We want our own shock mount for the large studio mics we sell. Customers put them on desk and floor stands, and every footstep and table knock ends up in the recording. The mount screws onto the stand, floats the mic and lets the user aim it. It has to take bodies from 31 to 35 mm across, weighing 200 to 500 g. People swap mics between takes, so it should need no tools and no more than 30 N of hand force. Once in, the mic mustn't slip below a 15 N pull along its body, even the thinnest one.

It should cut vibration from 25 Hz up with every mic in that range. Whatever floats should keep 3 mm clear of whatever doesn't, at any angle, even if the mic is gripped 40 mm off its balance point. Tilt should go from level on one side of the stand to level on the other, 180 degrees, and hold 1 N m when tightened by hand. Stands come with 5/8"-27 or 3/8"-16 studs, and it must fit both, with at least 8 mm of thread on the larger.

Without the mic it has to go in a 170 x 130 x 80 mm box and weigh no more than 250 g, because it often hangs on a long boom. Make it matt black so it doesn't show on camera. We plan on 50,000 a year, and I'd like to make it for about 7 euros, assembled and finished. How you build it and who makes the pieces is up to you.

---

**How soft, and how far it may sag**

A sprung mass starts to isolate at 1.41 times its own frequency. To cut from 25 Hz up, the mount must bounce below 17.7 Hz, and the lightest microphone is the hard case. With 200 g of microphone and about 61 g of cradle, that allows (2π × 17.7)² × 0.261 = 3.2 N/mm. The heaviest microphone pulls the other way: the softer the support, the more of the free travel 500 g uses up.

Four rubber posts could do it. At 8 mm long and a shear modulus of 0.5 MPa they would have to be 4 mm thick: 0.5 × 12.6 / 8 = 0.8 N/mm each. They would be moulded to order and fixed at both ends. Plain elastic cord off the reel gives the same softness and can be restrung by hand, so at 7 euros I take cord.

Two loops of 3.5 mm cord link an inner cradle to an outer ring. Each runs alternately through four eyes on the cradle and round four hooks on the ring, in eight spans of about 34 mm. The cord sits 30.75 mm from the mid-plane at the eyes and 16.75 mm at the hooks, so the lower loop lifts the cradle and the upper one pulls it down. Strung at about 3 N, the tension alone gives 16 × 3/34 × (1 − 0.41²) = 1.2 N/mm, and the cord's stretch adds to it. I count on 1.55 N/mm: 12 Hz with 200 g, and 3.5 mm of sag with 500 g and the cradle.

The cord is cut to 245 mm, lapped by 13 mm and strung to about 340 mm, a stretch of 47%. Stretched cord thins to 68% of its section, so the joint must squeeze harder than that. The brass ferrule closes to 5.5 x 1.3 mm, or 6.8 mm² for two ends that measure 19.2 mm² when free. That is 35%.

**A grip that opens by hand**

A screw clamp would hold well, but going from 35 to 31 mm takes up 12.6 mm of circumference, or 18 turns of an M4 screw. That is no swap between takes. I use a split band of spring steel that is its own spring, 35 mm across and 46 mm high, lined with 3 mm of foam. Its free bore is 28.2 mm, and it opens to 36 mm.

Opening it needs about 49 N at the split edges, too much for bare fingers. Two wire handles hinge in curled knuckles at those edges and bear on the band's sides. The hand works at 48 mm from that fulcrum and the knuckle lies at 23 mm, so 23 N is enough.

The thickness is pinned from both sides, since force goes with its cube. At 0.4 mm I estimate 23 N to open and 19 N before the thinnest microphone slips. At 0.5 mm opening takes 45 N; at 0.3 mm the grip falls to 8 N. Even bending from bore 28.2 to 36 strains the steel by 0.2 × (1/17.3 − 1/21.2) = 0.21%. I allow 0.3% at the sides, some 620 MPa, so the band is hardened after forming. The sides carry no rivet holes.

The handles are 2.3 mm spring wire. Two legs share 23 N × 48 mm, which is 460 MPa. They pass above and below the ring, 9.5 mm clear, and sweep forward, because straight legs would run into the side hooks.

**The ring and what hangs on it**

The ring is 110 mm across, with a section of 6 x 6.5 mm. In aluminium it weighs 33 g. In steel it would weigh 96 g and take the mount from 203 to about 266 g, over the limit. Cutting it from plate would scrap four fifths of each disc, so an extruded profile is rolled to a hoop and butt-welded, with the seam between two holes. Nylon would be cheaper still, but the joint to the stand side presses on the ring with about 20 MPa all the time, and nylon would creep under that.

The hooks, and the carriers that hold the eyes, are folded from 1 mm mild steel strip in press tools, which suits 200,000 of each a year. A hook's flat back touches the round bore with both edges, so it cannot turn and needs one rivet. Each carrier has an eye at both ends and takes two rivets.

A die-cast zinc lug takes the ring between jaws. One M3 screw from inside the ring holds lug, ring and the fourth hook together. A conical washer keeps about 1300 N on the seat. With its edge some 2.4 mm from the screw, the ring lifts at about 3 N m, against 4.9 N × 55 mm = 0.27 N m from the heaviest microphone.

**A tilt lock that needs no fit**

The usual fork squeezes its cheeks onto a tongue. These cheeks are 5 mm thick and 11.5 mm long to the pivot, and closing a cast slot by just 0.2 mm would take well over 1 kN. The hand gives 1 N m on an M6 screw, or about 1000 / (0.2 × 6) = 830 N. I call it 800, and it would all go into bending cheeks.

So the screw threads into the near cheek, and its 10 mm shoulder passes through a hole in the far one. It presses the 6 mm tongue straight onto a hard fibre washer, and no cheek has to bend. The washer holds 800 × 0.25 × 4 mm = 0.8 N m. The spring side brings the total to about 1.3 N m. The heaviest microphone, with cradle and ring, makes 0.5 N m, so the fibre alone carries it and the screw is not dragged round. A disc spring under the shoulder keeps the load on as fibre and paint settle.

The fork is die-cast zinc too, because slot, ribbed collar and cored socket come out of one shot. The screw is cold-headed steel with a glass-filled nylon wing moulded on. The socket is tapped 5/8"-27, and a turned brass reducer brings it down to 3/8"-16.

Rivets, washers, cord, ferrules, shrink covers and the M3 screw are bought in standard sizes.

**Putting it together**

The carriers are riveted to the band, and the foam then covers the rivet tails. Three hooks are riveted into the ring; the lug and the fourth hook follow on the M3 screw. The fibre washer drops through the far cheek, the tongue enters the slot, the disc spring slides in beside it, and the wing screw closes the joint. The cradle goes into the ring before the handles, because each handle is closed at its finger end and has to straddle the ring before its tips spring into the knuckles. The cord loops are joined on the bench and strung, and the reducer goes in last.

**Against the brief**

- Size: met, 149 x 111 x 78 mm, or 153 mm long with the wing turned level, against 170 x 130 x 80 mm.
- Mass: met, about 203 g against 250 g.
- Studs: met, with 10.7 mm of 5/8" thread and a 10.8 mm bore through the reducer.
- Tilt range: met. The tongue meets the slot's floor 13.5° beyond level on either side, 207° in all.
- Tilt hold: 1.3 N m by sum against 1 N m, to be tested. Past 0.8 N m the tongue also drags on the screw, one way loosening it, so the thread's own hold must be worked out.
- Hand force: 23 to 24 N by estimate against 30 N, to be tested. At 0.43 mm the band would take 24 × (0.43/0.4)³ = 30 N, so its strip must stay thinner. The handles span 124 mm outside, so small hands will need both. There is no latch, so the user holds the band open. That can leave no hand for the microphone, so an easy swap is not met yet: the handles need a latch that holds them squeezed.
- Grip: missed at worst. A 31 mm body slips at 17 to 19 N with nominal pieces, but at about 12.5 N with band, strip and cord all at their worst tolerance. The liner needs a foam with 1.4 times the friction, for 12.5 × 1.4 = 17.5 N. Which foam gives that has to be found by trial on microphone bodies.
- Isolation from 25 Hz: to be tested, also across the microphone and in rocking. Even at 15 Hz with the lightest microphone it would start at 21 Hz.
- 3 mm clear: 3.5 mm by estimate, not yet shown. Upright, 500 g leaves 6 mm. Gripped 40 mm off balance and tilted 45 to 60°, a handle comes about 6 mm nearer to the ring, which leaves 9.5 − 6 = 3.5 mm; from about 70 mm off it touches. With 8% less stiffness only 3 mm is left, so the cord may have to be cut below 245 mm. Legs only 7.5 mm from the ring would leave 1.5 mm. The hooks and carriers are tall enough to keep the loops clear of the handles too, by about 6 mm at rest, 4 mm under 500 g and 3 mm at that tilt.
- Matt black: black, but no gloss is set yet; paint and wing need a matt grade. The brass reducer shows from below, so it is painted too, with its threads masked.
- 7 euros: not costed; quotes must settle it before release. Strip parts, the rolled ring, two castings and standard bought parts serve it.

Two more points need care. A hard squeeze ends where the handles meet the ring, at about 37 N and still elastic; forced on past 42 N, the band takes a set. A hand can do that, so the handles need a firmer stop. The cord joint should hold about 55 N against 4 N in use, and first samples should be pulled to 50 N.

The model that follows still has a liner of plain EVA foam. The one with more friction comes before release, as do the handles' latch and firmer stop. Samples should then show the gap at 40 mm off balance, the bounce with 200 g and the pull that draws a 31 mm body out of the weakest band.

design.py (build123d, millimetres) builds the pieces and their assembly, and ends with product, the parts list, where each made piece names the folder of its shop programs. Its other words: bodies: what moves as one, the first standing still; joins: how the copies of a body hold; joints: a tree, each at 0 in the pose drawn; after: joints that move first; holds_by: the pair that keeps a setting, or hand, or load; flexible: thin and springy; stops: copies that meet at the end of a range; order: each copy with the way it comes from, and how far; show: about six seconds of the product at work; stands: false if it is held, hung or bolted down; mounted: what a wall, door or bench holds; set: formed after fitting; comes_out: pulls right out; slings: cloth or cord fast to two bodies; in_place: wound, tied or threaded where it sits; limbs: a latch, tab or flap that bends as part of its piece; carries: the load of its use; yearly: how many are made in a year; spec: the ratings, loads, sizes and flows of such a product.

FILE: design.py
"""Microphone shock mount: a squeeze-open cradle hangs on two elastic loops in a ring, which tilts on a stand adapter."""
from math import acos, atan2, degrees, hypot, radians, sqrt, tan

from build123d import *


MID = 39  # height of the ring's plane, and half a carrier
STRIP = 1  # of carriers and hooks
DRAFT, CORE_DRAFT, EDGE = 1, 2.5, 0.4
SLOPE, CORE_SLOPE = tan(radians(DRAFT)), tan(radians(CORE_DRAFT))

# Ring, with two raised edges
RING_R, RING_H, LIP, LIP_W, LIP_FOOT = 55, 6.5, 0.3, 0.8, 1.5
RING_W, RING_SEAM = 6, 135  # the hoop's ends are butt-welded at the rear left and dressed flush
RING_BORE, HOLLOW_R = RING_R - RING_W, RING_R - LIP

# Hooks
HOOKS, HOOK_H, HOOK_W = (0, 90, 180, 270), 39, 9.5
HOOK_BACK = sqrt(RING_BORE ** 2 - (HOOK_W / 2) ** 2) - STRIP  # both edges bite in the ring's bore, which keeps a hook upright
HOOK_R, HOOK_BEND, HOOK_TIP, HOOK_TIP_W, HOOK_TIP_R = 2, 150, 4.5, 6, 2.8
HOOK_STEM = HOOK_H / 2 - STRIP - HOOK_R
HOOK_FORM = [(HOOK_STEM, -HOOK_BEND, HOOK_R), (HOOK_TIP, 0, 0)]
HOOK_HOLE, HOOK_SINK = 3.2, 4

# Cradle
BAND_R, BAND_H = 17.5, 46
BAND_T, BAND_WRAP = 0.4, 168  # degrees each way from the front to the split
KNUCKLE_R, KNUCKLE_CURL, KNUCKLE_FLAT, KNUCKLE_L = 2, 270, 0.8, 12.8  # two on each edge of the split
BAND_FORM = [(0, BAND_WRAP, BAND_R - BAND_T), (KNUCKLE_FLAT, -KNUCKLE_CURL, KNUCKLE_R), (KNUCKLE_FLAT, 0, 0)]
LINER_T, LINER_WRAP = 3, 166
CARRIERS, CARRIER_W, RIVET_HOLE, RIVET_Z = (45, 135, 225, 315), 7, 2.7, 13.5
EYE, EYE_R, EYE_POCKET, EYE_TIP, EYE_TIP_R = 11, 1.5, 4, 3.2, 1
EYE_SIDE = EYE - 2 * (EYE_R + STRIP)
CARRIER_FORM = [(run, -90, EYE_R) for run in (MID - EYE_R - STRIP, EYE_SIDE, EYE_SIDE, EYE_POCKET - 2 * EYE_R)] + [(EYE_TIP, 0, 0)]

# Handles
WIRE, WIRE_R = 2.3, 2.5
FULCRUM, FULCRUM_RUN = 10, 1  # degrees behind its side at which the legs lie on the band, and how far they run on
HANDLE_LEG, HANDLE_ARM = 12.5, 36.5  # out to the kink, and on to the finger end
HANDLE_LEG_SWEEP, HANDLE_ARM_SWEEP = 45, 24  # degrees toward the front
HANDLE_WAIST, HANDLE_END = 12.5, 15  # half heights at kink and finger end
HANDLE_ROOT, HANDLE_TIP, HANDLE_TUCK = 9, 16.5, 1.7  # the tips point apart and lean from wall to wall of the knuckles, without play
HANDLE_SPREAD = 4  # degrees that each leg stands wider when free; 7 N on its knuckle keep the handle from flopping

# Cords
CORD, CORD_R = 3.5, 2.2  # the braid is drawn smooth
HOOK_LEAD, EYE_LEAD = 1.4, 0.6  # the cord turns so far beyond the strips' edges
CORD_CUT, CORD_STRETCH, CORD_PULL = 245, 48, 3
LAP_L, LAP_W, LAP_T, FERRULE_L, FERRULE_T = 13, 5.8, 3, 8, 0.4  # the ends overlap, squeezed flat in a ferrule
CRIMP_W, CRIMP_T = 5.5, 1.3  # the ferrule's bore as closed in the die, so tight that it still grips when the stretched cord thins
COVER_L, COVER_T, COVER_NECK, COVER_TAPER = 23, 0.3, 4.5, 2
REAR_RIGHT, REAR_LEFT, FRONT = (0, 90), (90, 180), (180, 360)  # each loop is one cord, drawn in three parts so that each follows its own eyes

# Lug, measured from the pivot
PIVOT_X = 76
LUG_H, LUG_W, LUG_STEP, LUG_R, JAW_H, JAW_TIP, JAW_R = 18, 14, 20, 1, 12, 26.5, 1.8
JAW_GAP = RING_H + 0.2
LUG_BACK, TONGUE, TONGUE_END, PIVOT_HOLE = 15.5, 6, 7.5, 6.2
LUG_SCREW, LUG_SCREW_L, LUG_TAP, PILOT_D, PILOT_L, PILOT_CORE = 3, 14, 8, 2.5, 10, 1.6
LUG_WASHER_T = 0.6  # pressed flat through 0.25, it keeps 1300 N on the seat (20 MPa) as the paint settles; the ring lifts at 3 N m

# Fork, measured from the pivot
SLOT, SLOT_FLOOR, SLOT_R, SLOT_DRAFT = 8.4, 11.5, 0.5, 1.5  # as cast, measured at the pivot
FORK_D, FORK_TOP, FORK_FOOT, CROWN_R = 19, 8.5, 34.5, 13
COLLAR_D, COLLAR_H, COLLAR_EDGE, RIBS, RIB_GROOVE = 21.5, 15.5, 0.8, 45, 0.6
NECK = COLLAR_H - FORK_FOOT
SINK_Y, SINK_W = 8.1, 0.9  # the chamfered mouth of the thread in the near cheek, whose four turns bear over 10 kN
SEAT_D = 10.4  # one core opens the far cheek for the screw's shoulder, and leaves a flat seat on the near one
STAND_D, STAND_PITCH, STAND_DEPTH = 15.875, 25.4 / 27, 12.5  # 5/8"-27 UNS microphone stand thread
SOCKET_D, SOCKET_DEPTH, CORE_D, CORE_DEPTH, CORE_R, MOUTH_D = 15, 15, 14.6, 20.5, 1, 17.5
STUD_D, STUD_PITCH = 9.525, 25.4 / 16  # 3/8"-16 UNC stand thread, in the reducer
REDUCER_L, FLANGE_D, FLANGE_T, RELIEF_D, RELIEF_W, THREAD_LEAD, COIN_W, COIN_DEPTH = 9, 17, 1.8, 14.5, 2, 0.7, 2, 1.2

# Tilt lock. The screw's shoulder passes through the far cheek and presses the tongue on a fibre washer at the near one, so the slot needs no fit.
# 1 N m on the wing pulls with 800 N, which hold 1.3 N m: 0.8 on the fibre alone, against 0.5 from the heaviest microphone.
SCREW_D, SCREW_PITCH, SCREW_L, WING_SPAN, WING_T, WING_TURN = 6, 1, 12.8, 30, 2.8, 58
SHANK_D, SHANK_L, SHOULDER_T, STUB_L, HUB_D, HUB_L, WING_W, WING_R = 5.9, 6.5, 3, 20, 10, 22, 12, 1
WASHER_D, WASHER_T = 10, 1.5
SPRING_T = 0.7  # pressed flat through 0.3 by 870 N, so that 0.02 of settling costs only 60 N
SEAT_Y = TONGUE / 2 + WASHER_T

UP, DOWN = (Align.CENTER, Align.CENTER, Align.MIN), (Align.CENTER, Align.CENTER, Align.MAX)


def polar(angle, out, across=0, z=0):
    return Vector(out, across, z).rotate(Axis.Z, angle)


def both_sides(upper):
    """A closed outline from its upper half."""
    return [(x, -y) for x, y in upper] + upper[::-1]


def formed(start, heading, thickness, form):
    """A formed strip seen on edge; form lists (straight, bend to the left, inner radius)."""
    with BuildSketch() as strip:
        with BuildLine():
            at, way = Vector(start), Vector(heading)
            for straight, angle, radius in form:
                if straight:
                    at = Line(at, at + way * straight) @ 1
                if angle:
                    bend = JernArc(at, way, radius + thickness / 2, angle)
                    at, way = bend @ 1, bend % 1
        trace(line_width=thickness)
    return strip.sketch


def make_band():
    front = (0, BAND_T / 2 - BAND_R)
    with BuildPart() as band:
        extrude(formed(front, (1, 0), BAND_T, BAND_FORM[:1]), BAND_H / 2)
        with BuildSketch(Plane.XY.offset(BAND_H / 2)):
            add(formed(front, (1, 0), BAND_T, BAND_FORM))
        extrude(amount=-KNUCKLE_L)
        mirror(about=Plane.XY)
        mirror(about=Plane.YZ)
        with PolarLocations(BAND_R, len(CARRIERS), CARRIERS[0]), Locations(Plane.YZ), GridLocations(0, 2 * RIVET_Z, 1, 2):
            Hole(RIVET_HOLE / 2, 2 * BAND_T)
    return band.part


def make_liner():
    bore = BAND_R - BAND_T - LINER_T
    with BuildPart() as liner:
        extrude(formed((0, -bore - LINER_T / 2), (1, 0), LINER_T, [(0, LINER_WRAP, bore)]), BAND_H / 2, both=True)
        mirror(about=Plane.YZ)
    return liner.part


def make_carrier():
    with BuildPart() as carrier:
        with BuildSketch(Plane.XZ):
            add(formed((STRIP / 2, 0), (0, 1), STRIP, CARRIER_FORM))
        extrude(amount=CARRIER_W / 2, both=True)
        fillet(carrier.edges().filter_by(Axis.X).group_by(Axis.Z)[-3], EYE_TIP_R)  # the tip's corners
        with Locations(Plane.YZ * Pos(0, RIVET_Z)):
            Hole(RIVET_HOLE / 2)
        mirror(about=Plane.XY)
    return carrier.part


def make_hook():
    with BuildPart() as hook:
        with BuildSketch(Plane.XZ):
            add(formed((STRIP / 2, 0), (0, 1), STRIP, HOOK_FORM))
        extrude(amount=HOOK_TIP_W / 2, both=True)
        fillet(hook.edges().group_by(SortBy.LENGTH)[0].group_by(Axis.X)[-1], HOOK_TIP_R)
        with BuildSketch(Plane.YZ):
            with BuildLine():
                flank = TangentArc((HOOK_W / 2, 0), (HOOK_TIP_W / 2, HOOK_STEM), tangent=(0, 1))
                Polyline(flank @ 1, (0, HOOK_STEM), (0, 0), flank @ 0)
            make_face()
            mirror(about=Plane.YZ)
        extrude(amount=STRIP)
        mirror(about=Plane.XY)
        with Locations(Plane.YZ):
            Hole(HOOK_HOLE / 2)
    return hook.part


def handle_corners():
    """From tip to tip. The tips bear outward in the knuckles; the legs clear the rear carrier, so that the band is bent most where it has no holes."""
    knuckle = polar(BAND_WRAP - 90, BAND_R + KNUCKLE_R, KNUCKLE_FLAT)
    tip, root = knuckle + (KNUCKLE_R - WIRE / 2, 0, HANDLE_TIP), knuckle + (-HANDLE_TUCK, 0, HANDLE_ROOT)
    fulcrum = polar(FULCRUM, BAND_R + WIRE / 2, -FULCRUM_RUN, HANDLE_ROOT)
    elbow = Vector(fulcrum.X - (root.Y - fulcrum.Y) * tan(radians(FULCRUM)), root.Y, HANDLE_ROOT)
    kink = fulcrum + polar(-HANDLE_LEG_SWEEP, HANDLE_LEG, 0, HANDLE_WAIST - HANDLE_ROOT)
    end = kink + polar(-HANDLE_ARM_SWEEP, HANDLE_ARM, 0, HANDLE_END - HANDLE_WAIST)
    upper = [tip, root, elbow, fulcrum, kink, end]
    return upper + [Vector(p.X, p.Y, -p.Z) for p in reversed(upper)]


def make_handle():
    corners = handle_corners()
    with BuildPart() as handle:
        with BuildLine():
            FilletPolyline(corners, radius=WIRE_R)
        with BuildSketch(Plane(corners[0], z_dir=corners[1] - corners[0])):
            Circle(WIRE / 2)
        sweep()
    return handle.part


def cord_corners(up, first, last):
    """From the middle of a hook, through the next eye and on to the middle of another hook; up is 1 for the upper loop and -1 for the lower."""
    hook = (HOOK_BACK + STRIP + CORD / 2, HOOK_TIP_W / 2 + HOOK_LEAD, HOOK_STEM + HOOK_R - CORD / 2)
    eye = (BAND_R + EYE - STRIP - CORD / 2, CARRIER_W / 2 + EYE_LEAD, MID - EYE + STRIP + CORD / 2)
    seats = sorted([(angle, *hook) for angle in (*HOOKS, 360)] + [(angle, *eye) for angle in CARRIERS])
    corners = [polar(angle, out, side * half, up * z) for angle, out, half, z in seats if first <= angle <= last for side in (-1, 1)]
    return [(corners[0] + corners[1]) / 2, *corners[1:-1], (corners[-2] + corners[-1]) / 2]


def lap(up):
    """Where a loop's ends are joined: the middle of its rear right span."""
    hook, eye = cord_corners(up, *REAR_RIGHT)[1:3]
    span = eye - hook
    return Plane((hook + eye) / 2, span.cross(Vector(0, 0, up)).cross(span), span)


def make_cord(up, first, last):
    corners = cord_corners(up, first, last)
    with BuildPart() as cord:
        with BuildLine():
            FilletPolyline(corners, radius=CORD_R)
        with BuildSketch(Plane(corners[0], z_dir=corners[1] - corners[0])):
            Circle(CORD / 2)
        sweep()
        if (first, last) == REAR_RIGHT:
            for length, width, thickness in ((LAP_L, LAP_W, LAP_T), (FERRULE_L, CRIMP_W, CRIMP_T)):
                with Locations(lap(up)):
                    Cylinder(CORD, length, mode=Mode.SUBTRACT)
                with BuildSketch(lap(up)):
                    SlotOverall(width, thickness)
                extrude(amount=length / 2, both=True)
    return cord.part


def make_ferrule():
    with BuildPart() as ferrule:
        with BuildSketch():
            SlotOverall(CRIMP_W + 2 * FERRULE_T, CRIMP_T + 2 * FERRULE_T)
            SlotOverall(CRIMP_W, CRIMP_T, mode=Mode.SUBTRACT)
        extrude(amount=FERRULE_L / 2, both=True)
    return ferrule.part


def make_ferrule_cover():
    half = [(LAP_L / 2, LAP_W + 2 * FERRULE_T, LAP_T + 2 * FERRULE_T), (LAP_L / 2 + COVER_TAPER, COVER_NECK, CORD), (COVER_L / 2, COVER_NECK, CORD)]
    rows = sorted((side * z, width, depth) for z, width, depth in half for side in (-1, 1))
    with BuildPart() as cover:
        for wall, mode in ((COVER_T, Mode.ADD), (0, Mode.SUBTRACT)):
            for z, width, depth in rows:
                with BuildSketch(Plane.XY.offset(z)):
                    SlotOverall(width + 2 * wall, depth + 2 * wall)
            loft(ruled=True, mode=mode)
    return cover.part


def ring_face(height):
    """The upper half of the ring's outer face, from this height down into the hollow."""
    return [(RING_R, height / 2), (RING_R, RING_H / 2 - LIP_W), (HOLLOW_R, RING_H / 2 - LIP_FOOT)]


def ring_section():
    with BuildSketch() as section:
        Polygon(both_sides([(RING_BORE, RING_H / 2), *ring_face(RING_H)]), align=None)
        fillet(section.vertices(), EDGE)
    return section.sketch


def make_ring():
    with BuildPart() as ring:
        with BuildSketch(Plane.XZ):
            add(ring_section())
        revolve()
        with PolarLocations(HOLLOW_R, len(HOOKS)), Locations(Plane.YZ):
            CounterSinkHole(HOOK_HOLE / 2, HOOK_SINK / 2, RING_W, 90)
    return ring.part


def jaw_core():
    """The room between the lug's jaws, with a seat that follows the ring's hollow, and the lead for the screw's hole."""
    with BuildPart() as core:
        with BuildSketch(), Locations((-PIVOT_X, 0)):
            Polygon(both_sides([(0, JAW_GAP / 2 + RING_R * CORE_SLOPE), *ring_face(JAW_GAP)]), align=None)
        revolve(axis=Axis((-PIVOT_X, 0, 0), (0, 1, 0)))
        with Locations(-Plane.YZ.offset(HOLLOW_R + PILOT_L - PIVOT_X)):
            Cone(PILOT_CORE / 2, PILOT_CORE / 2 + 2 * PILOT_L * CORE_SLOPE, 2 * PILOT_L, align=UP)
    return core.part


def lug_body():
    with BuildPart() as lug:
        with BuildSketch():  # block and jaws
            Polygon(both_sides([(-JAW_TIP, JAW_H / 2), (-LUG_STEP, JAW_H / 2), (-LUG_STEP, LUG_H / 2), (-LUG_BACK, LUG_H / 2)]), align=None)
        extrude(amount=LUG_W / 2)
        draft(lug.faces().filter_by(Axis.Z, reverse=True), Plane.XY, DRAFT)
        fillet(lug.edges().group_by(Axis.Z)[1].filter_by_position(Axis.Y, -JAW_H / 2, JAW_H / 2), JAW_R)
        fillet([lug.edges().sort_by_distance((-LUG_STEP, y, TONGUE / 2))[0] for y in (-LUG_H / 2, LUG_H / 2)], LUG_R)
        fillet(lug.faces().sort_by(Axis.Z)[-1].edges(), EDGE)
        with BuildSketch():  # tongue
            with Locations((TONGUE_END - CROWN_R, 0)):
                Circle(CROWN_R)
                Rectangle(CROWN_R, 2 * CROWN_R, align=(Align.MAX, Align.CENTER))
            with Locations((-LUG_BACK - EDGE, 0)):
                Rectangle(2 * CROWN_R, LUG_H, align=(Align.MIN, Align.CENTER), mode=Mode.INTERSECT)
        extrude(amount=TONGUE / 2, taper=DRAFT)
        fillet(lug.edges().sort_by_distance((-LUG_BACK, 0, TONGUE / 2))[0], LUG_R)
        mirror(about=Plane.XY)
        Hole(PIVOT_HOLE / 2)
    return lug.part


def make_lug():
    with BuildPart() as lug:
        add(lug_body())
        add(jaw_core(), mode=Mode.SUBTRACT)
        with Locations(-Plane.YZ.offset(HOLLOW_R - PIVOT_X)):
            CounterBoreHole(PILOT_D / 2, LUG_SCREW / 2, LUG_TAP, PILOT_L)
    return lug.part


def fork_body():
    with BuildPart() as fork:
        with BuildSketch(Plane.XZ) as side:
            Polygon((0, -FORK_FOOT), (COLLAR_D / 2 - COLLAR_H * SLOPE, -FORK_FOOT), (COLLAR_D / 2, NECK), (FORK_D / 2, NECK),
                    (FORK_D / 2 - (CROWN_R - NECK) * SLOPE, CROWN_R), (0, CROWN_R), align=None)
            fillet(side.vertices().sort_by(Axis.X)[-2:], COLLAR_EDGE)
            fillet(side.vertices().sort_by_distance((FORK_D / 2, NECK))[0], EDGE)
        revolve()
        with BuildSketch(Plane.XZ):  # crown
            Rectangle(COLLAR_D, CROWN_R, align=(Align.CENTER, Align.MIN))
            with Locations((0, FORK_TOP - CROWN_R)):
                Circle(CROWN_R, mode=Mode.SUBTRACT)
        extrude(amount=FORK_D, both=True, mode=Mode.SUBTRACT)
        fillet(fork.faces().sort_by(Axis.Z)[-1].edges(), EDGE)
        with Locations(Plane.XZ.offset(SINK_Y)):
            Cylinder(SCREW_D / 2, FORK_D, align=UP, mode=Mode.SUBTRACT)
        chamfer(fork.edges(Select.LAST).filter_by(GeomType.BSPLINE), SINK_W, SINK_W / 2, reference=fork.faces().sort_by_distance((0, -FORK_D, -SLOT_FLOOR / 2))[0])
        with BuildSketch(Plane.YZ) as slot:
            Trapezoid(SLOT + 2 * SLOT_FLOOR * tan(radians(SLOT_DRAFT)), 2 * SLOT_FLOOR, 90 + SLOT_DRAFT)
            fillet(slot.vertices().group_by(Axis.Y)[0], SLOT_R)
        extrude(amount=COLLAR_D, both=True, mode=Mode.SUBTRACT)
        with Locations(Plane.ZX.offset(-SEAT_Y)):
            Cone(SEAT_D / 2, SEAT_D / 2 + FORK_D * CORE_SLOPE, FORK_D, align=UP, mode=Mode.SUBTRACT)
        with Locations((0, 0, -FORK_FOOT)):  # socket
            Cone(CORE_D / 2, CORE_D / 2 - CORE_DEPTH * CORE_SLOPE, CORE_DEPTH, align=UP, mode=Mode.SUBTRACT)
            fillet(fork.edges(Select.LAST).sort_by(Axis.Z)[-1], CORE_R)
            Cone(MOUTH_D / 2 + 2 * FLANGE_T * CORE_SLOPE, MOUTH_D / 2, FLANGE_T, align=UP, mode=Mode.SUBTRACT)
        with PolarLocations(COLLAR_D / 2, RIBS, 90), Locations(Pos(Z=NECK) * Rot(0, DRAFT, 45)):  # vee grooves between the ribs
            Box(RIB_GROOVE, RIB_GROOVE, COLLAR_H, align=DOWN, mode=Mode.SUBTRACT)
    return fork.part


def make_fork():
    with BuildPart() as fork:
        add(fork_body())
        with Locations(Plane.XZ.offset(FORK_D / 2)):
            Hole(SCREW_D / 2, FORK_D / 2)
        with Locations(-Plane.XY.offset(-FORK_FOOT)):
            CounterBoreHole(SOCKET_D / 2, STAND_D / 2, STAND_DEPTH, SOCKET_DEPTH)
    return fork.part


def make_reducer():
    with BuildPart() as reducer:
        Cylinder(FLANGE_D / 2, FLANGE_T, align=DOWN)
        Cylinder(RELIEF_D / 2, RELIEF_W, align=UP)
        with Locations((0, 0, RELIEF_W)):
            Cylinder(STAND_D / 2, REDUCER_L - RELIEF_W, align=UP)
        chamfer(reducer.edges().sort_by(Axis.Z)[-1], THREAD_LEAD)
        Hole(STUD_D / 2)
        with Locations((0, 0, -FLANGE_T)):
            Box(COLLAR_D, COIN_W, COIN_DEPTH, align=UP, mode=Mode.SUBTRACT)
    return reducer.part


def make_tilt_screw():
    with BuildPart() as screw:
        Cylinder(HUB_D / 2, SHOULDER_T, align=UP)
        fillet(screw.edges().sort_by(Axis.Z)[0], EDGE)
        with Locations((0, 0, -SHANK_L)):
            Cylinder(SHANK_D / 2, SHANK_L + SHOULDER_T + STUB_L, align=UP)  # knurled where the wing grips it
            Cylinder(SCREW_D / 2, SCREW_L - SHANK_L, align=DOWN)
        chamfer(screw.edges().sort_by(Axis.Z)[0], EDGE)
    return screw.part


def make_wing():
    with BuildPart() as wing:
        with BuildSketch(Plane.XZ), Locations((0, HUB_L - WING_R - WING_W / 2)):
            RectangleRounded(WING_SPAN, WING_W, WING_R)
        extrude(amount=WING_T / 2, both=True)
        fillet(wing.faces().filter_by(Axis.Y).edges(), EDGE)
        Cylinder(HUB_D / 2, HUB_L, align=UP)
        fillet(wing.edges().sort_by(Axis.Z)[-1], 2 * EDGE)
        Cylinder(SHANK_D / 2, STUB_L, align=UP, mode=Mode.SUBTRACT)
    return wing.part


def flat_washer(d, bore, thickness):
    with BuildPart() as washer:
        Cylinder(d / 2, thickness, align=UP)
        Hole(bore / 2)
    return washer.part


def make_friction_washer():
    return flat_washer(WASHER_D, PIVOT_HOLE, WASHER_T)


def make_spring_washer(d=12.5, bore=6.2):
    return flat_washer(d, bore, SPRING_T)


def make_lug_washer(d=7, bore=3.2):
    return flat_washer(d, bore, LUG_WASHER_T)


def make_carrier_rivet(d=2.5, head=4.6, dome=1.3, clinch=3.8, roll=0.5):
    """Semi-tubular; its tail is rolled low under the liner"""
    grip = BAND_R + STRIP - sqrt((BAND_R - BAND_T) ** 2 - (clinch / 2) ** 2)
    with BuildPart() as rivet:
        with BuildSketch(Plane.XZ):
            with BuildLine():
                top = TangentArc((0, dome), (head / 2, 0), tangent=(1, 0))
                Polyline(top @ 1, (d / 2, 0), (d / 2, -STRIP - BAND_T), (clinch / 2, -grip), (d / 2, -grip - roll), (0, -STRIP), top @ 0)
            make_face()
        revolve()
    return rivet.part


def make_hook_rivet(d=3, head=5.2, dome=1.8, crown=0.25):
    """Its tail is spun into the ring's countersink; the head lies on the hook"""
    rim = HOLLOW_R - HOOK_BACK
    with BuildPart() as rivet:
        with BuildSketch(Plane.XZ):
            with BuildLine():
                top = TangentArc((0, -dome), (head / 2, 0), tangent=(1, 0))
                tail = TangentArc((0, rim + crown), (HOOK_SINK / 2, rim), tangent=(1, 0))
                Polyline(top @ 1, (d / 2, 0), (d / 2, rim - (HOOK_SINK - d) / 2), tail @ 1)
                Line(top @ 0, tail @ 0)
            make_face()
        revolve()
    return rivet.part


def make_lug_screw(head=5.6, height=2.4):
    with BuildPart() as screw:
        Cylinder(head / 2, height, align=UP)
        fillet(screw.edges().sort_by(Axis.Z)[-1], height / 2)
        Cylinder(LUG_SCREW / 2, LUG_SCREW_L, align=DOWN)
    return screw.part

if __name__ == "__main__":
    level, pivot, outward, rearward = Pos(Z=MID), Pos(PIVOT_X, 0, MID), Rot(Y=90), Rot(X=-90)
    screw_seat = pivot * Pos(Y=TONGUE / 2 + SPRING_T) * rearward * Rot(Z=WING_TURN)
    hook, hook_rivet, carrier, carrier_rivet = make_hook(), make_hook_rivet(), make_carrier(), make_carrier_rivet()
    handle, ferrule, cover = make_handle(), make_ferrule(), make_ferrule_cover()
    assembly = Compound(children=[
        pivot * make_fork(),  # Fork-1
        pivot * Pos(Z=FLANGE_T - FORK_FOOT) * make_reducer(),  # Reducer-1
        pivot * Pos(Y=-SEAT_Y) * rearward * make_friction_washer(),  # Friction washer-1
        pivot * Pos(Y=TONGUE / 2) * rearward * make_spring_washer(),  # Spring washer-1
        screw_seat * make_tilt_screw(),  # Tilt screw-1
        screw_seat * Pos(Z=SHOULDER_T) * make_wing(),  # Wing-1
        pivot * Rot(X=90) * make_lug(),  # Lug-1
        level * make_ring(),  # Ring-1
        level * Pos(HOOK_BACK) * Rot(Y=-90) * make_lug_washer(),  # Lug washer-1
        level * Pos(HOOK_BACK - LUG_WASHER_T) * Rot(Y=-90) * make_lug_screw(),  # Lug screw-1
        *[level * Rot(Z=a) * Pos(HOOK_BACK) * hook for a in HOOKS],  # Hook
        *[level * Rot(Z=a) * Pos(HOOK_BACK) * outward * hook_rivet for a in HOOKS[1:]],  # Hook rivet
        level * make_band(),  # Band-1
        level * make_liner(),  # Liner-1
        *[level * Rot(Z=a) * Pos(BAND_R) * carrier for a in CARRIERS],  # Carrier
        *[level * Rot(Z=a) * Pos(BAND_R + STRIP, 0, z) * outward * carrier_rivet for a in CARRIERS for z in (-RIVET_Z, RIVET_Z)],  # Carrier rivet
        *[level * Rot(Y=a) * handle for a in (0, 180)],  # Handle
        level * make_cord(1, *FRONT),  # Upper cord-1
        level * make_cord(1, *REAR_RIGHT),  # Upper cord right bight-1
        level * make_cord(1, *REAR_LEFT),  # Upper cord left bight-1
        level * make_cord(-1, *FRONT),  # Lower cord-1
        level * make_cord(-1, *REAR_RIGHT),  # Lower cord right bight-1
        level * make_cord(-1, *REAR_LEFT),  # Lower cord left bight-1
        *[level * lap(up).location * ferrule for up in (1, -1)],  # Ferrule
        *[level * lap(up).location * cover for up in (1, -1)],  # Ferrule cover
    ])


def copies(name, last, first=1):
    return [f"{name}-{n}" for n in range(first, last + 1)]


def thread(male, d, pitch, start, end):
    return [{"male": male, "d": d, "pitch": pitch, "from": [0, 0, start], "to": [0, 0, end]}]


def flank(name, of, side, carried=()):
    """Band and liner unbend all round; here each flank turns as one, from just behind its front carrier"""
    root = polar(CARRIERS[-1] + 15, BAND_R - BAND_T / 2)
    return {"name": name, "of": of, "box": [[min(0, side * BAND_H), root.Y, -BAND_H], [max(0, side * BAND_H), BAND_H, BAND_H]],
            "at": [side * root.X, root.Y, 0], "axis": [0, 0, -side], "range": [0, SQUEEZE], "with": carried}


# 23 N on the handles open the bore to 36, at a strain of 0.3% in the band and 0.2% at its rivets; it springs back from 0.7%.
# A hard squeeze ends where the handles meet the ring, at 37 N and 0.6%, so still elastic.
OPEN, SQUEEZE = 27, 30  # degrees for bores of 36 and 37; the handles flex a little, but are moved as stiff
FLOAT = 9.5  # the handles' legs meet the ring
LOOSE = -180  # half a turn of the wing frees the tilt
FLOOR_R = FORK_D / 2 + (NECK + SLOT_FLOOR) * SLOPE
DIP = round(degrees(acos(LUG_H / 2 / hypot(FLOOR_R, SLOT_FLOOR)) - atan2(FLOOR_R, SLOT_FLOOR)), 1)  # the tongue meets the slot's floor
OPENING = [flank("right squeeze", "Band-1", 1, ["Handle-1", "Carrier-1", *copies("Carrier rivet", 2)]),
           flank("left squeeze", "Band-1", -1, ["Handle-2", "Carrier-2", *copies("Carrier rivet", 4, 3)]),
           flank("right lining", "Liner-1", 1), flank("left lining", "Liner-1", -1)]
LOOPS = ("Upper", "Lower")
FOLLOWS = {"cord": "cradle", "cord right bight": "right squeeze", "cord left bight": "left squeeze"}  # what carries each part's eyes
CORDS = [f"{loop} {part}-1" for loop in LOOPS for part in FOLLOWS]
ELASTIC = f"soft braided elastic cord {CORD} x {CORD_CUT}, {CORD_PULL} N at {CORD_STRETCH}% stretch"
BLACK = "#2b292c paint"

product = {
    "name": "Microphone shock mount",
    "yearly": 50000,
    "pieces": {
        "Band": {"folder": "band", "material": "spring steel", "finish": BLACK, "flexible": True},
        "Liner": {"folder": "liner", "material": "foam", "finish": "black foam"},  # self-adhesive EVA
        "Carrier": {"folder": "carrier", "material": "steel DC01", "finish": BLACK},
        "Handle": {"folder": "handle", "material": "spring steel", "finish": BLACK, "flexible": True},
        "Ring": {"folder": "ring", "material": "aluminium 6063-T6", "finish": BLACK},
        "Hook": {"folder": "hook", "material": "steel DC01", "finish": BLACK},
        "Lug": {"folder": "lug", "material": "zinc", "finish": BLACK},
        "Fork": {"folder": "fork", "material": "zinc", "finish": BLACK,
                 "threads": thread(False, STAND_D, STAND_PITCH, FLANGE_T - FORK_FOOT, STAND_DEPTH - FORK_FOOT)
                 + [{"male": False, "d": SCREW_D, "pitch": SCREW_PITCH, "from": [0, -SEAT_Y, 0], "to": [0, -SINK_Y, 0]}]},
        "Reducer": {"folder": "reducer", "material": "brass C360", "finish": BLACK,  # threads masked
                    "threads": thread(True, STAND_D, STAND_PITCH, RELIEF_W, REDUCER_L)},
        "Tilt screw": {"folder": "tilt_screw", "material": "cold-heading steel C10C", "finish": "blackened steel",
                       "threads": thread(True, SCREW_D, SCREW_PITCH, -SCREW_L, -SHANK_L)},
        "Wing": {"folder": "wing", "material": "PA6-GF30", "finish": "#2b292c plastic"},
        "Friction washer": {"bought": f"hard fibre washer {PIVOT_HOLE} x {WASHER_D} x {WASHER_T}", "finish": "black plastic",
                            "material": "phenolic laminate"},
        "Spring washer": {"bought": "disc spring DIN 2093 A12.5, free height 1", "material": "spring steel", "finish": "blackened steel"},
        "Lug washer": {"bought": "conical spring washer DIN 6796 M3, free height 0.85", "material": "spring steel", "finish": "blackened steel"},
        "Lug screw": {"bought": "ISO7045 M3x14", "finish": "blackened steel"},  # class 8.8, with a thread-lock patch
        "Hook rivet": {"bought": "round head rivet DIN 660 3 x 8", "material": "steel", "finish": BLACK, "set": True},
        "Carrier rivet": {"bought": "semi-tubular rivet 2.5 x 3", "material": "steel", "finish": BLACK, "set": True},
        **{f"{loop} {part}": {"bought": f"{ELASTIC}, {loop.lower()} loop", "material": "rubber", "finish": "black rubber"}
           for loop in LOOPS for part in FOLLOWS},  # the three parts of a loop are one length of cord
        "Ferrule": {"bought": f"oval crimp ferrule for {CORD} cord", "material": "brass", "finish": "brass"},
        "Ferrule cover": {"bought": f"heat-shrink tube 8 x {COVER_L}", "finish": "black plastic", "flexible": True,
                          "material": "LDPE"},  # cross-linked polyolefin
    },
    "bodies": {
        "stand": ["Fork-1"],
        "reducer": ["Reducer-1"],
        "wing screw": ["Tilt screw-1", "Wing-1"],
        "frame": ["Lug-1", "Ring-1", "Lug screw-1", "Lug washer-1", *copies("Hook", 4), *copies("Hook rivet", 3),
                  *CORDS, *copies("Ferrule", 2), *copies("Ferrule cover", 2)],  # the loops and their joints move between frame and cradle
        "cradle": ["Band-1", "Liner-1", *copies("Carrier", 4), *copies("Carrier rivet", 8), *copies("Handle", 2)],
    },
    "joins": [
        ["Wing-1", "Tilt screw-1", "overmould"], ["Liner-1", "Band-1", "glue"],
        *[[rivet, "Ring-1", "stake"] for rivet in copies("Hook rivet", 3)],
        *[[rivet, "Band-1", "stake"] for rivet in copies("Carrier rivet", 8)],
        *[[wire, "Band-1", "snap"] for wire in copies("Handle", 2)],  # the tips spring into the knuckles, where they can turn against friction
        *[[sleeve, f"{loop} cord right bight-1", "crimp"] for sleeve, loop in zip(copies("Ferrule", 2), LOOPS)],  # the covers are shrunk over them
    ],
    "joints": [
        {"name": "reducer thread", "type": "screw", "on": "stand", "moves": "reducer", "at": [PIVOT_X, 0, MID - FORK_FOOT], "axis": [0, 0, 1],
         "pitch": STAND_PITCH, "range": [-10 * 360, 0], "comes_out": True},
        {"name": "lock", "type": "screw", "on": "stand", "moves": "wing screw", "at": [PIVOT_X, 0, MID], "axis": [0, -1, 0],
         "pitch": SCREW_PITCH, "range": [-7 * 360, 0], "comes_out": True},
        {"name": "tilt", "type": "hinge", "on": "stand", "moves": "frame", "at": [PIVOT_X, 0, MID], "axis": [0, 1, 0],
         "range": [-DIP, 180 + DIP], "after": {"lock": LOOSE}, "holds_by": ["Friction washer-1", "Lug-1"]},
        {"name": "float", "type": "slide", "on": "frame", "moves": "cradle", "at": [0, 0, MID], "axis": [0, 0, 1],
         "range": [-FLOAT, FLOAT], "holds_by": ["Lower cord-1", "Carrier-3"]},  # no guide: both loops hold it, and give every way
    ],
    "stops": [*[{"joint": "tilt", "at": end, "between": ["Lug-1", "Fork-1"]} for end in (-DIP, 180 + DIP)],
              *[{"joint": "float", "at": end, "between": ["Handle-1", "Ring-1"]} for end in (-FLOAT, FLOAT)]],
    "limbs": OPENING,
    "slings": [[f"{loop} {part}-1", "frame", body] for loop in LOOPS for part, body in FOLLOWS.items()],
    "order": [
        {"group": "cradle", "steps": [
            {"put": ["Band-1"]},
            *[{"put": put, "from": polar(a, 1), "travel": 10}
              for n, a in enumerate(CARRIERS, 1) for put in ([f"Carrier-{n}"], copies("Carrier rivet", 2 * n, 2 * n - 1))],
            {"put": ["Liner-1"], "from": [0, 0, 1], "travel": 65}]},
        {"group": "frame", "steps": [
            {"put": ["Ring-1"]},
            *[{"put": [put], "from": polar(a, -1), "travel": 15} for n, a in enumerate(HOOKS[1:], 1) for put in (f"Hook-{n + 1}", f"Hook rivet-{n}")],
            {"put": ["Lug-1"], "from": [1, 0, 0], "travel": 15},
            *[{"put": [put], "from": [-1, 0, 0], "travel": 20} for put in ("Hook-1", "Lug washer-1", "Lug screw-1")]]},
        {"group": "wing screw", "steps": [{"put": ["Tilt screw-1"]}, {"put": ["Wing-1"], "from": [0, 1, 0], "travel": 15}]},  # moulded on
        {"put": ["Fork-1"]},
        {"put": ["Friction washer-1"], "from": [0, 1, 0], "travel": 20},
        {"put": ["@frame"], "from": [-1, 0, 0], "travel": 25},
        {"put": ["Spring washer-1"], "from": [0, 0, 1], "travel": 20},
        {"put": ["@wing screw"], "from": [0, 1, 0], "travel": 25},
        {"put": ["@cradle"], "from": [0, 0, 1], "travel": 60},
        {"put": ["Handle-1"], "from": [2, -1, 0], "travel": 70},
        {"put": ["Handle-2"], "from": [-2, -1, 0], "travel": 70},
        *[{"put": put, "in_place": "threaded"} for put in (CORDS, copies("Ferrule", 2), copies("Ferrule cover", 2))],  # closed on the bench, then strung
        {"put": ["Reducer-1"], "from": [0, 0, -1], "travel": 15},
    ],
    "show": [
        *[{"move": {limb["name"]: angle for limb in OPENING}, "seconds": seconds} for angle, seconds in ((OPEN, 1.3), (0, 0.9))],
        *[{"move": {"float": bounce}, "seconds": 0.3} for bounce in (-3, 2, -1, 0)],
        {"move": {"lock": LOOSE}, "seconds": 0.5}, {"move": {"tilt": 105}, "seconds": 1.2},
        {"move": {"tilt": 0}, "seconds": 1}, {"move": {"lock": 0}, "seconds": 0.5},
    ],
    "carries": [{"on": ["Band-1"], "newtons": 5}],  # a microphone of 500 g
    "stands": False,
    "mounted": ["Fork-1"],
    "spec": {"size": [149, 111, 78], "grams": 203, "mates": [["Fork-1", "5/8-27"], ["Reducer-1", "3/8-16"]],
             "loads": [{"joint": "tilt", "newton_metres": 1}]},
}
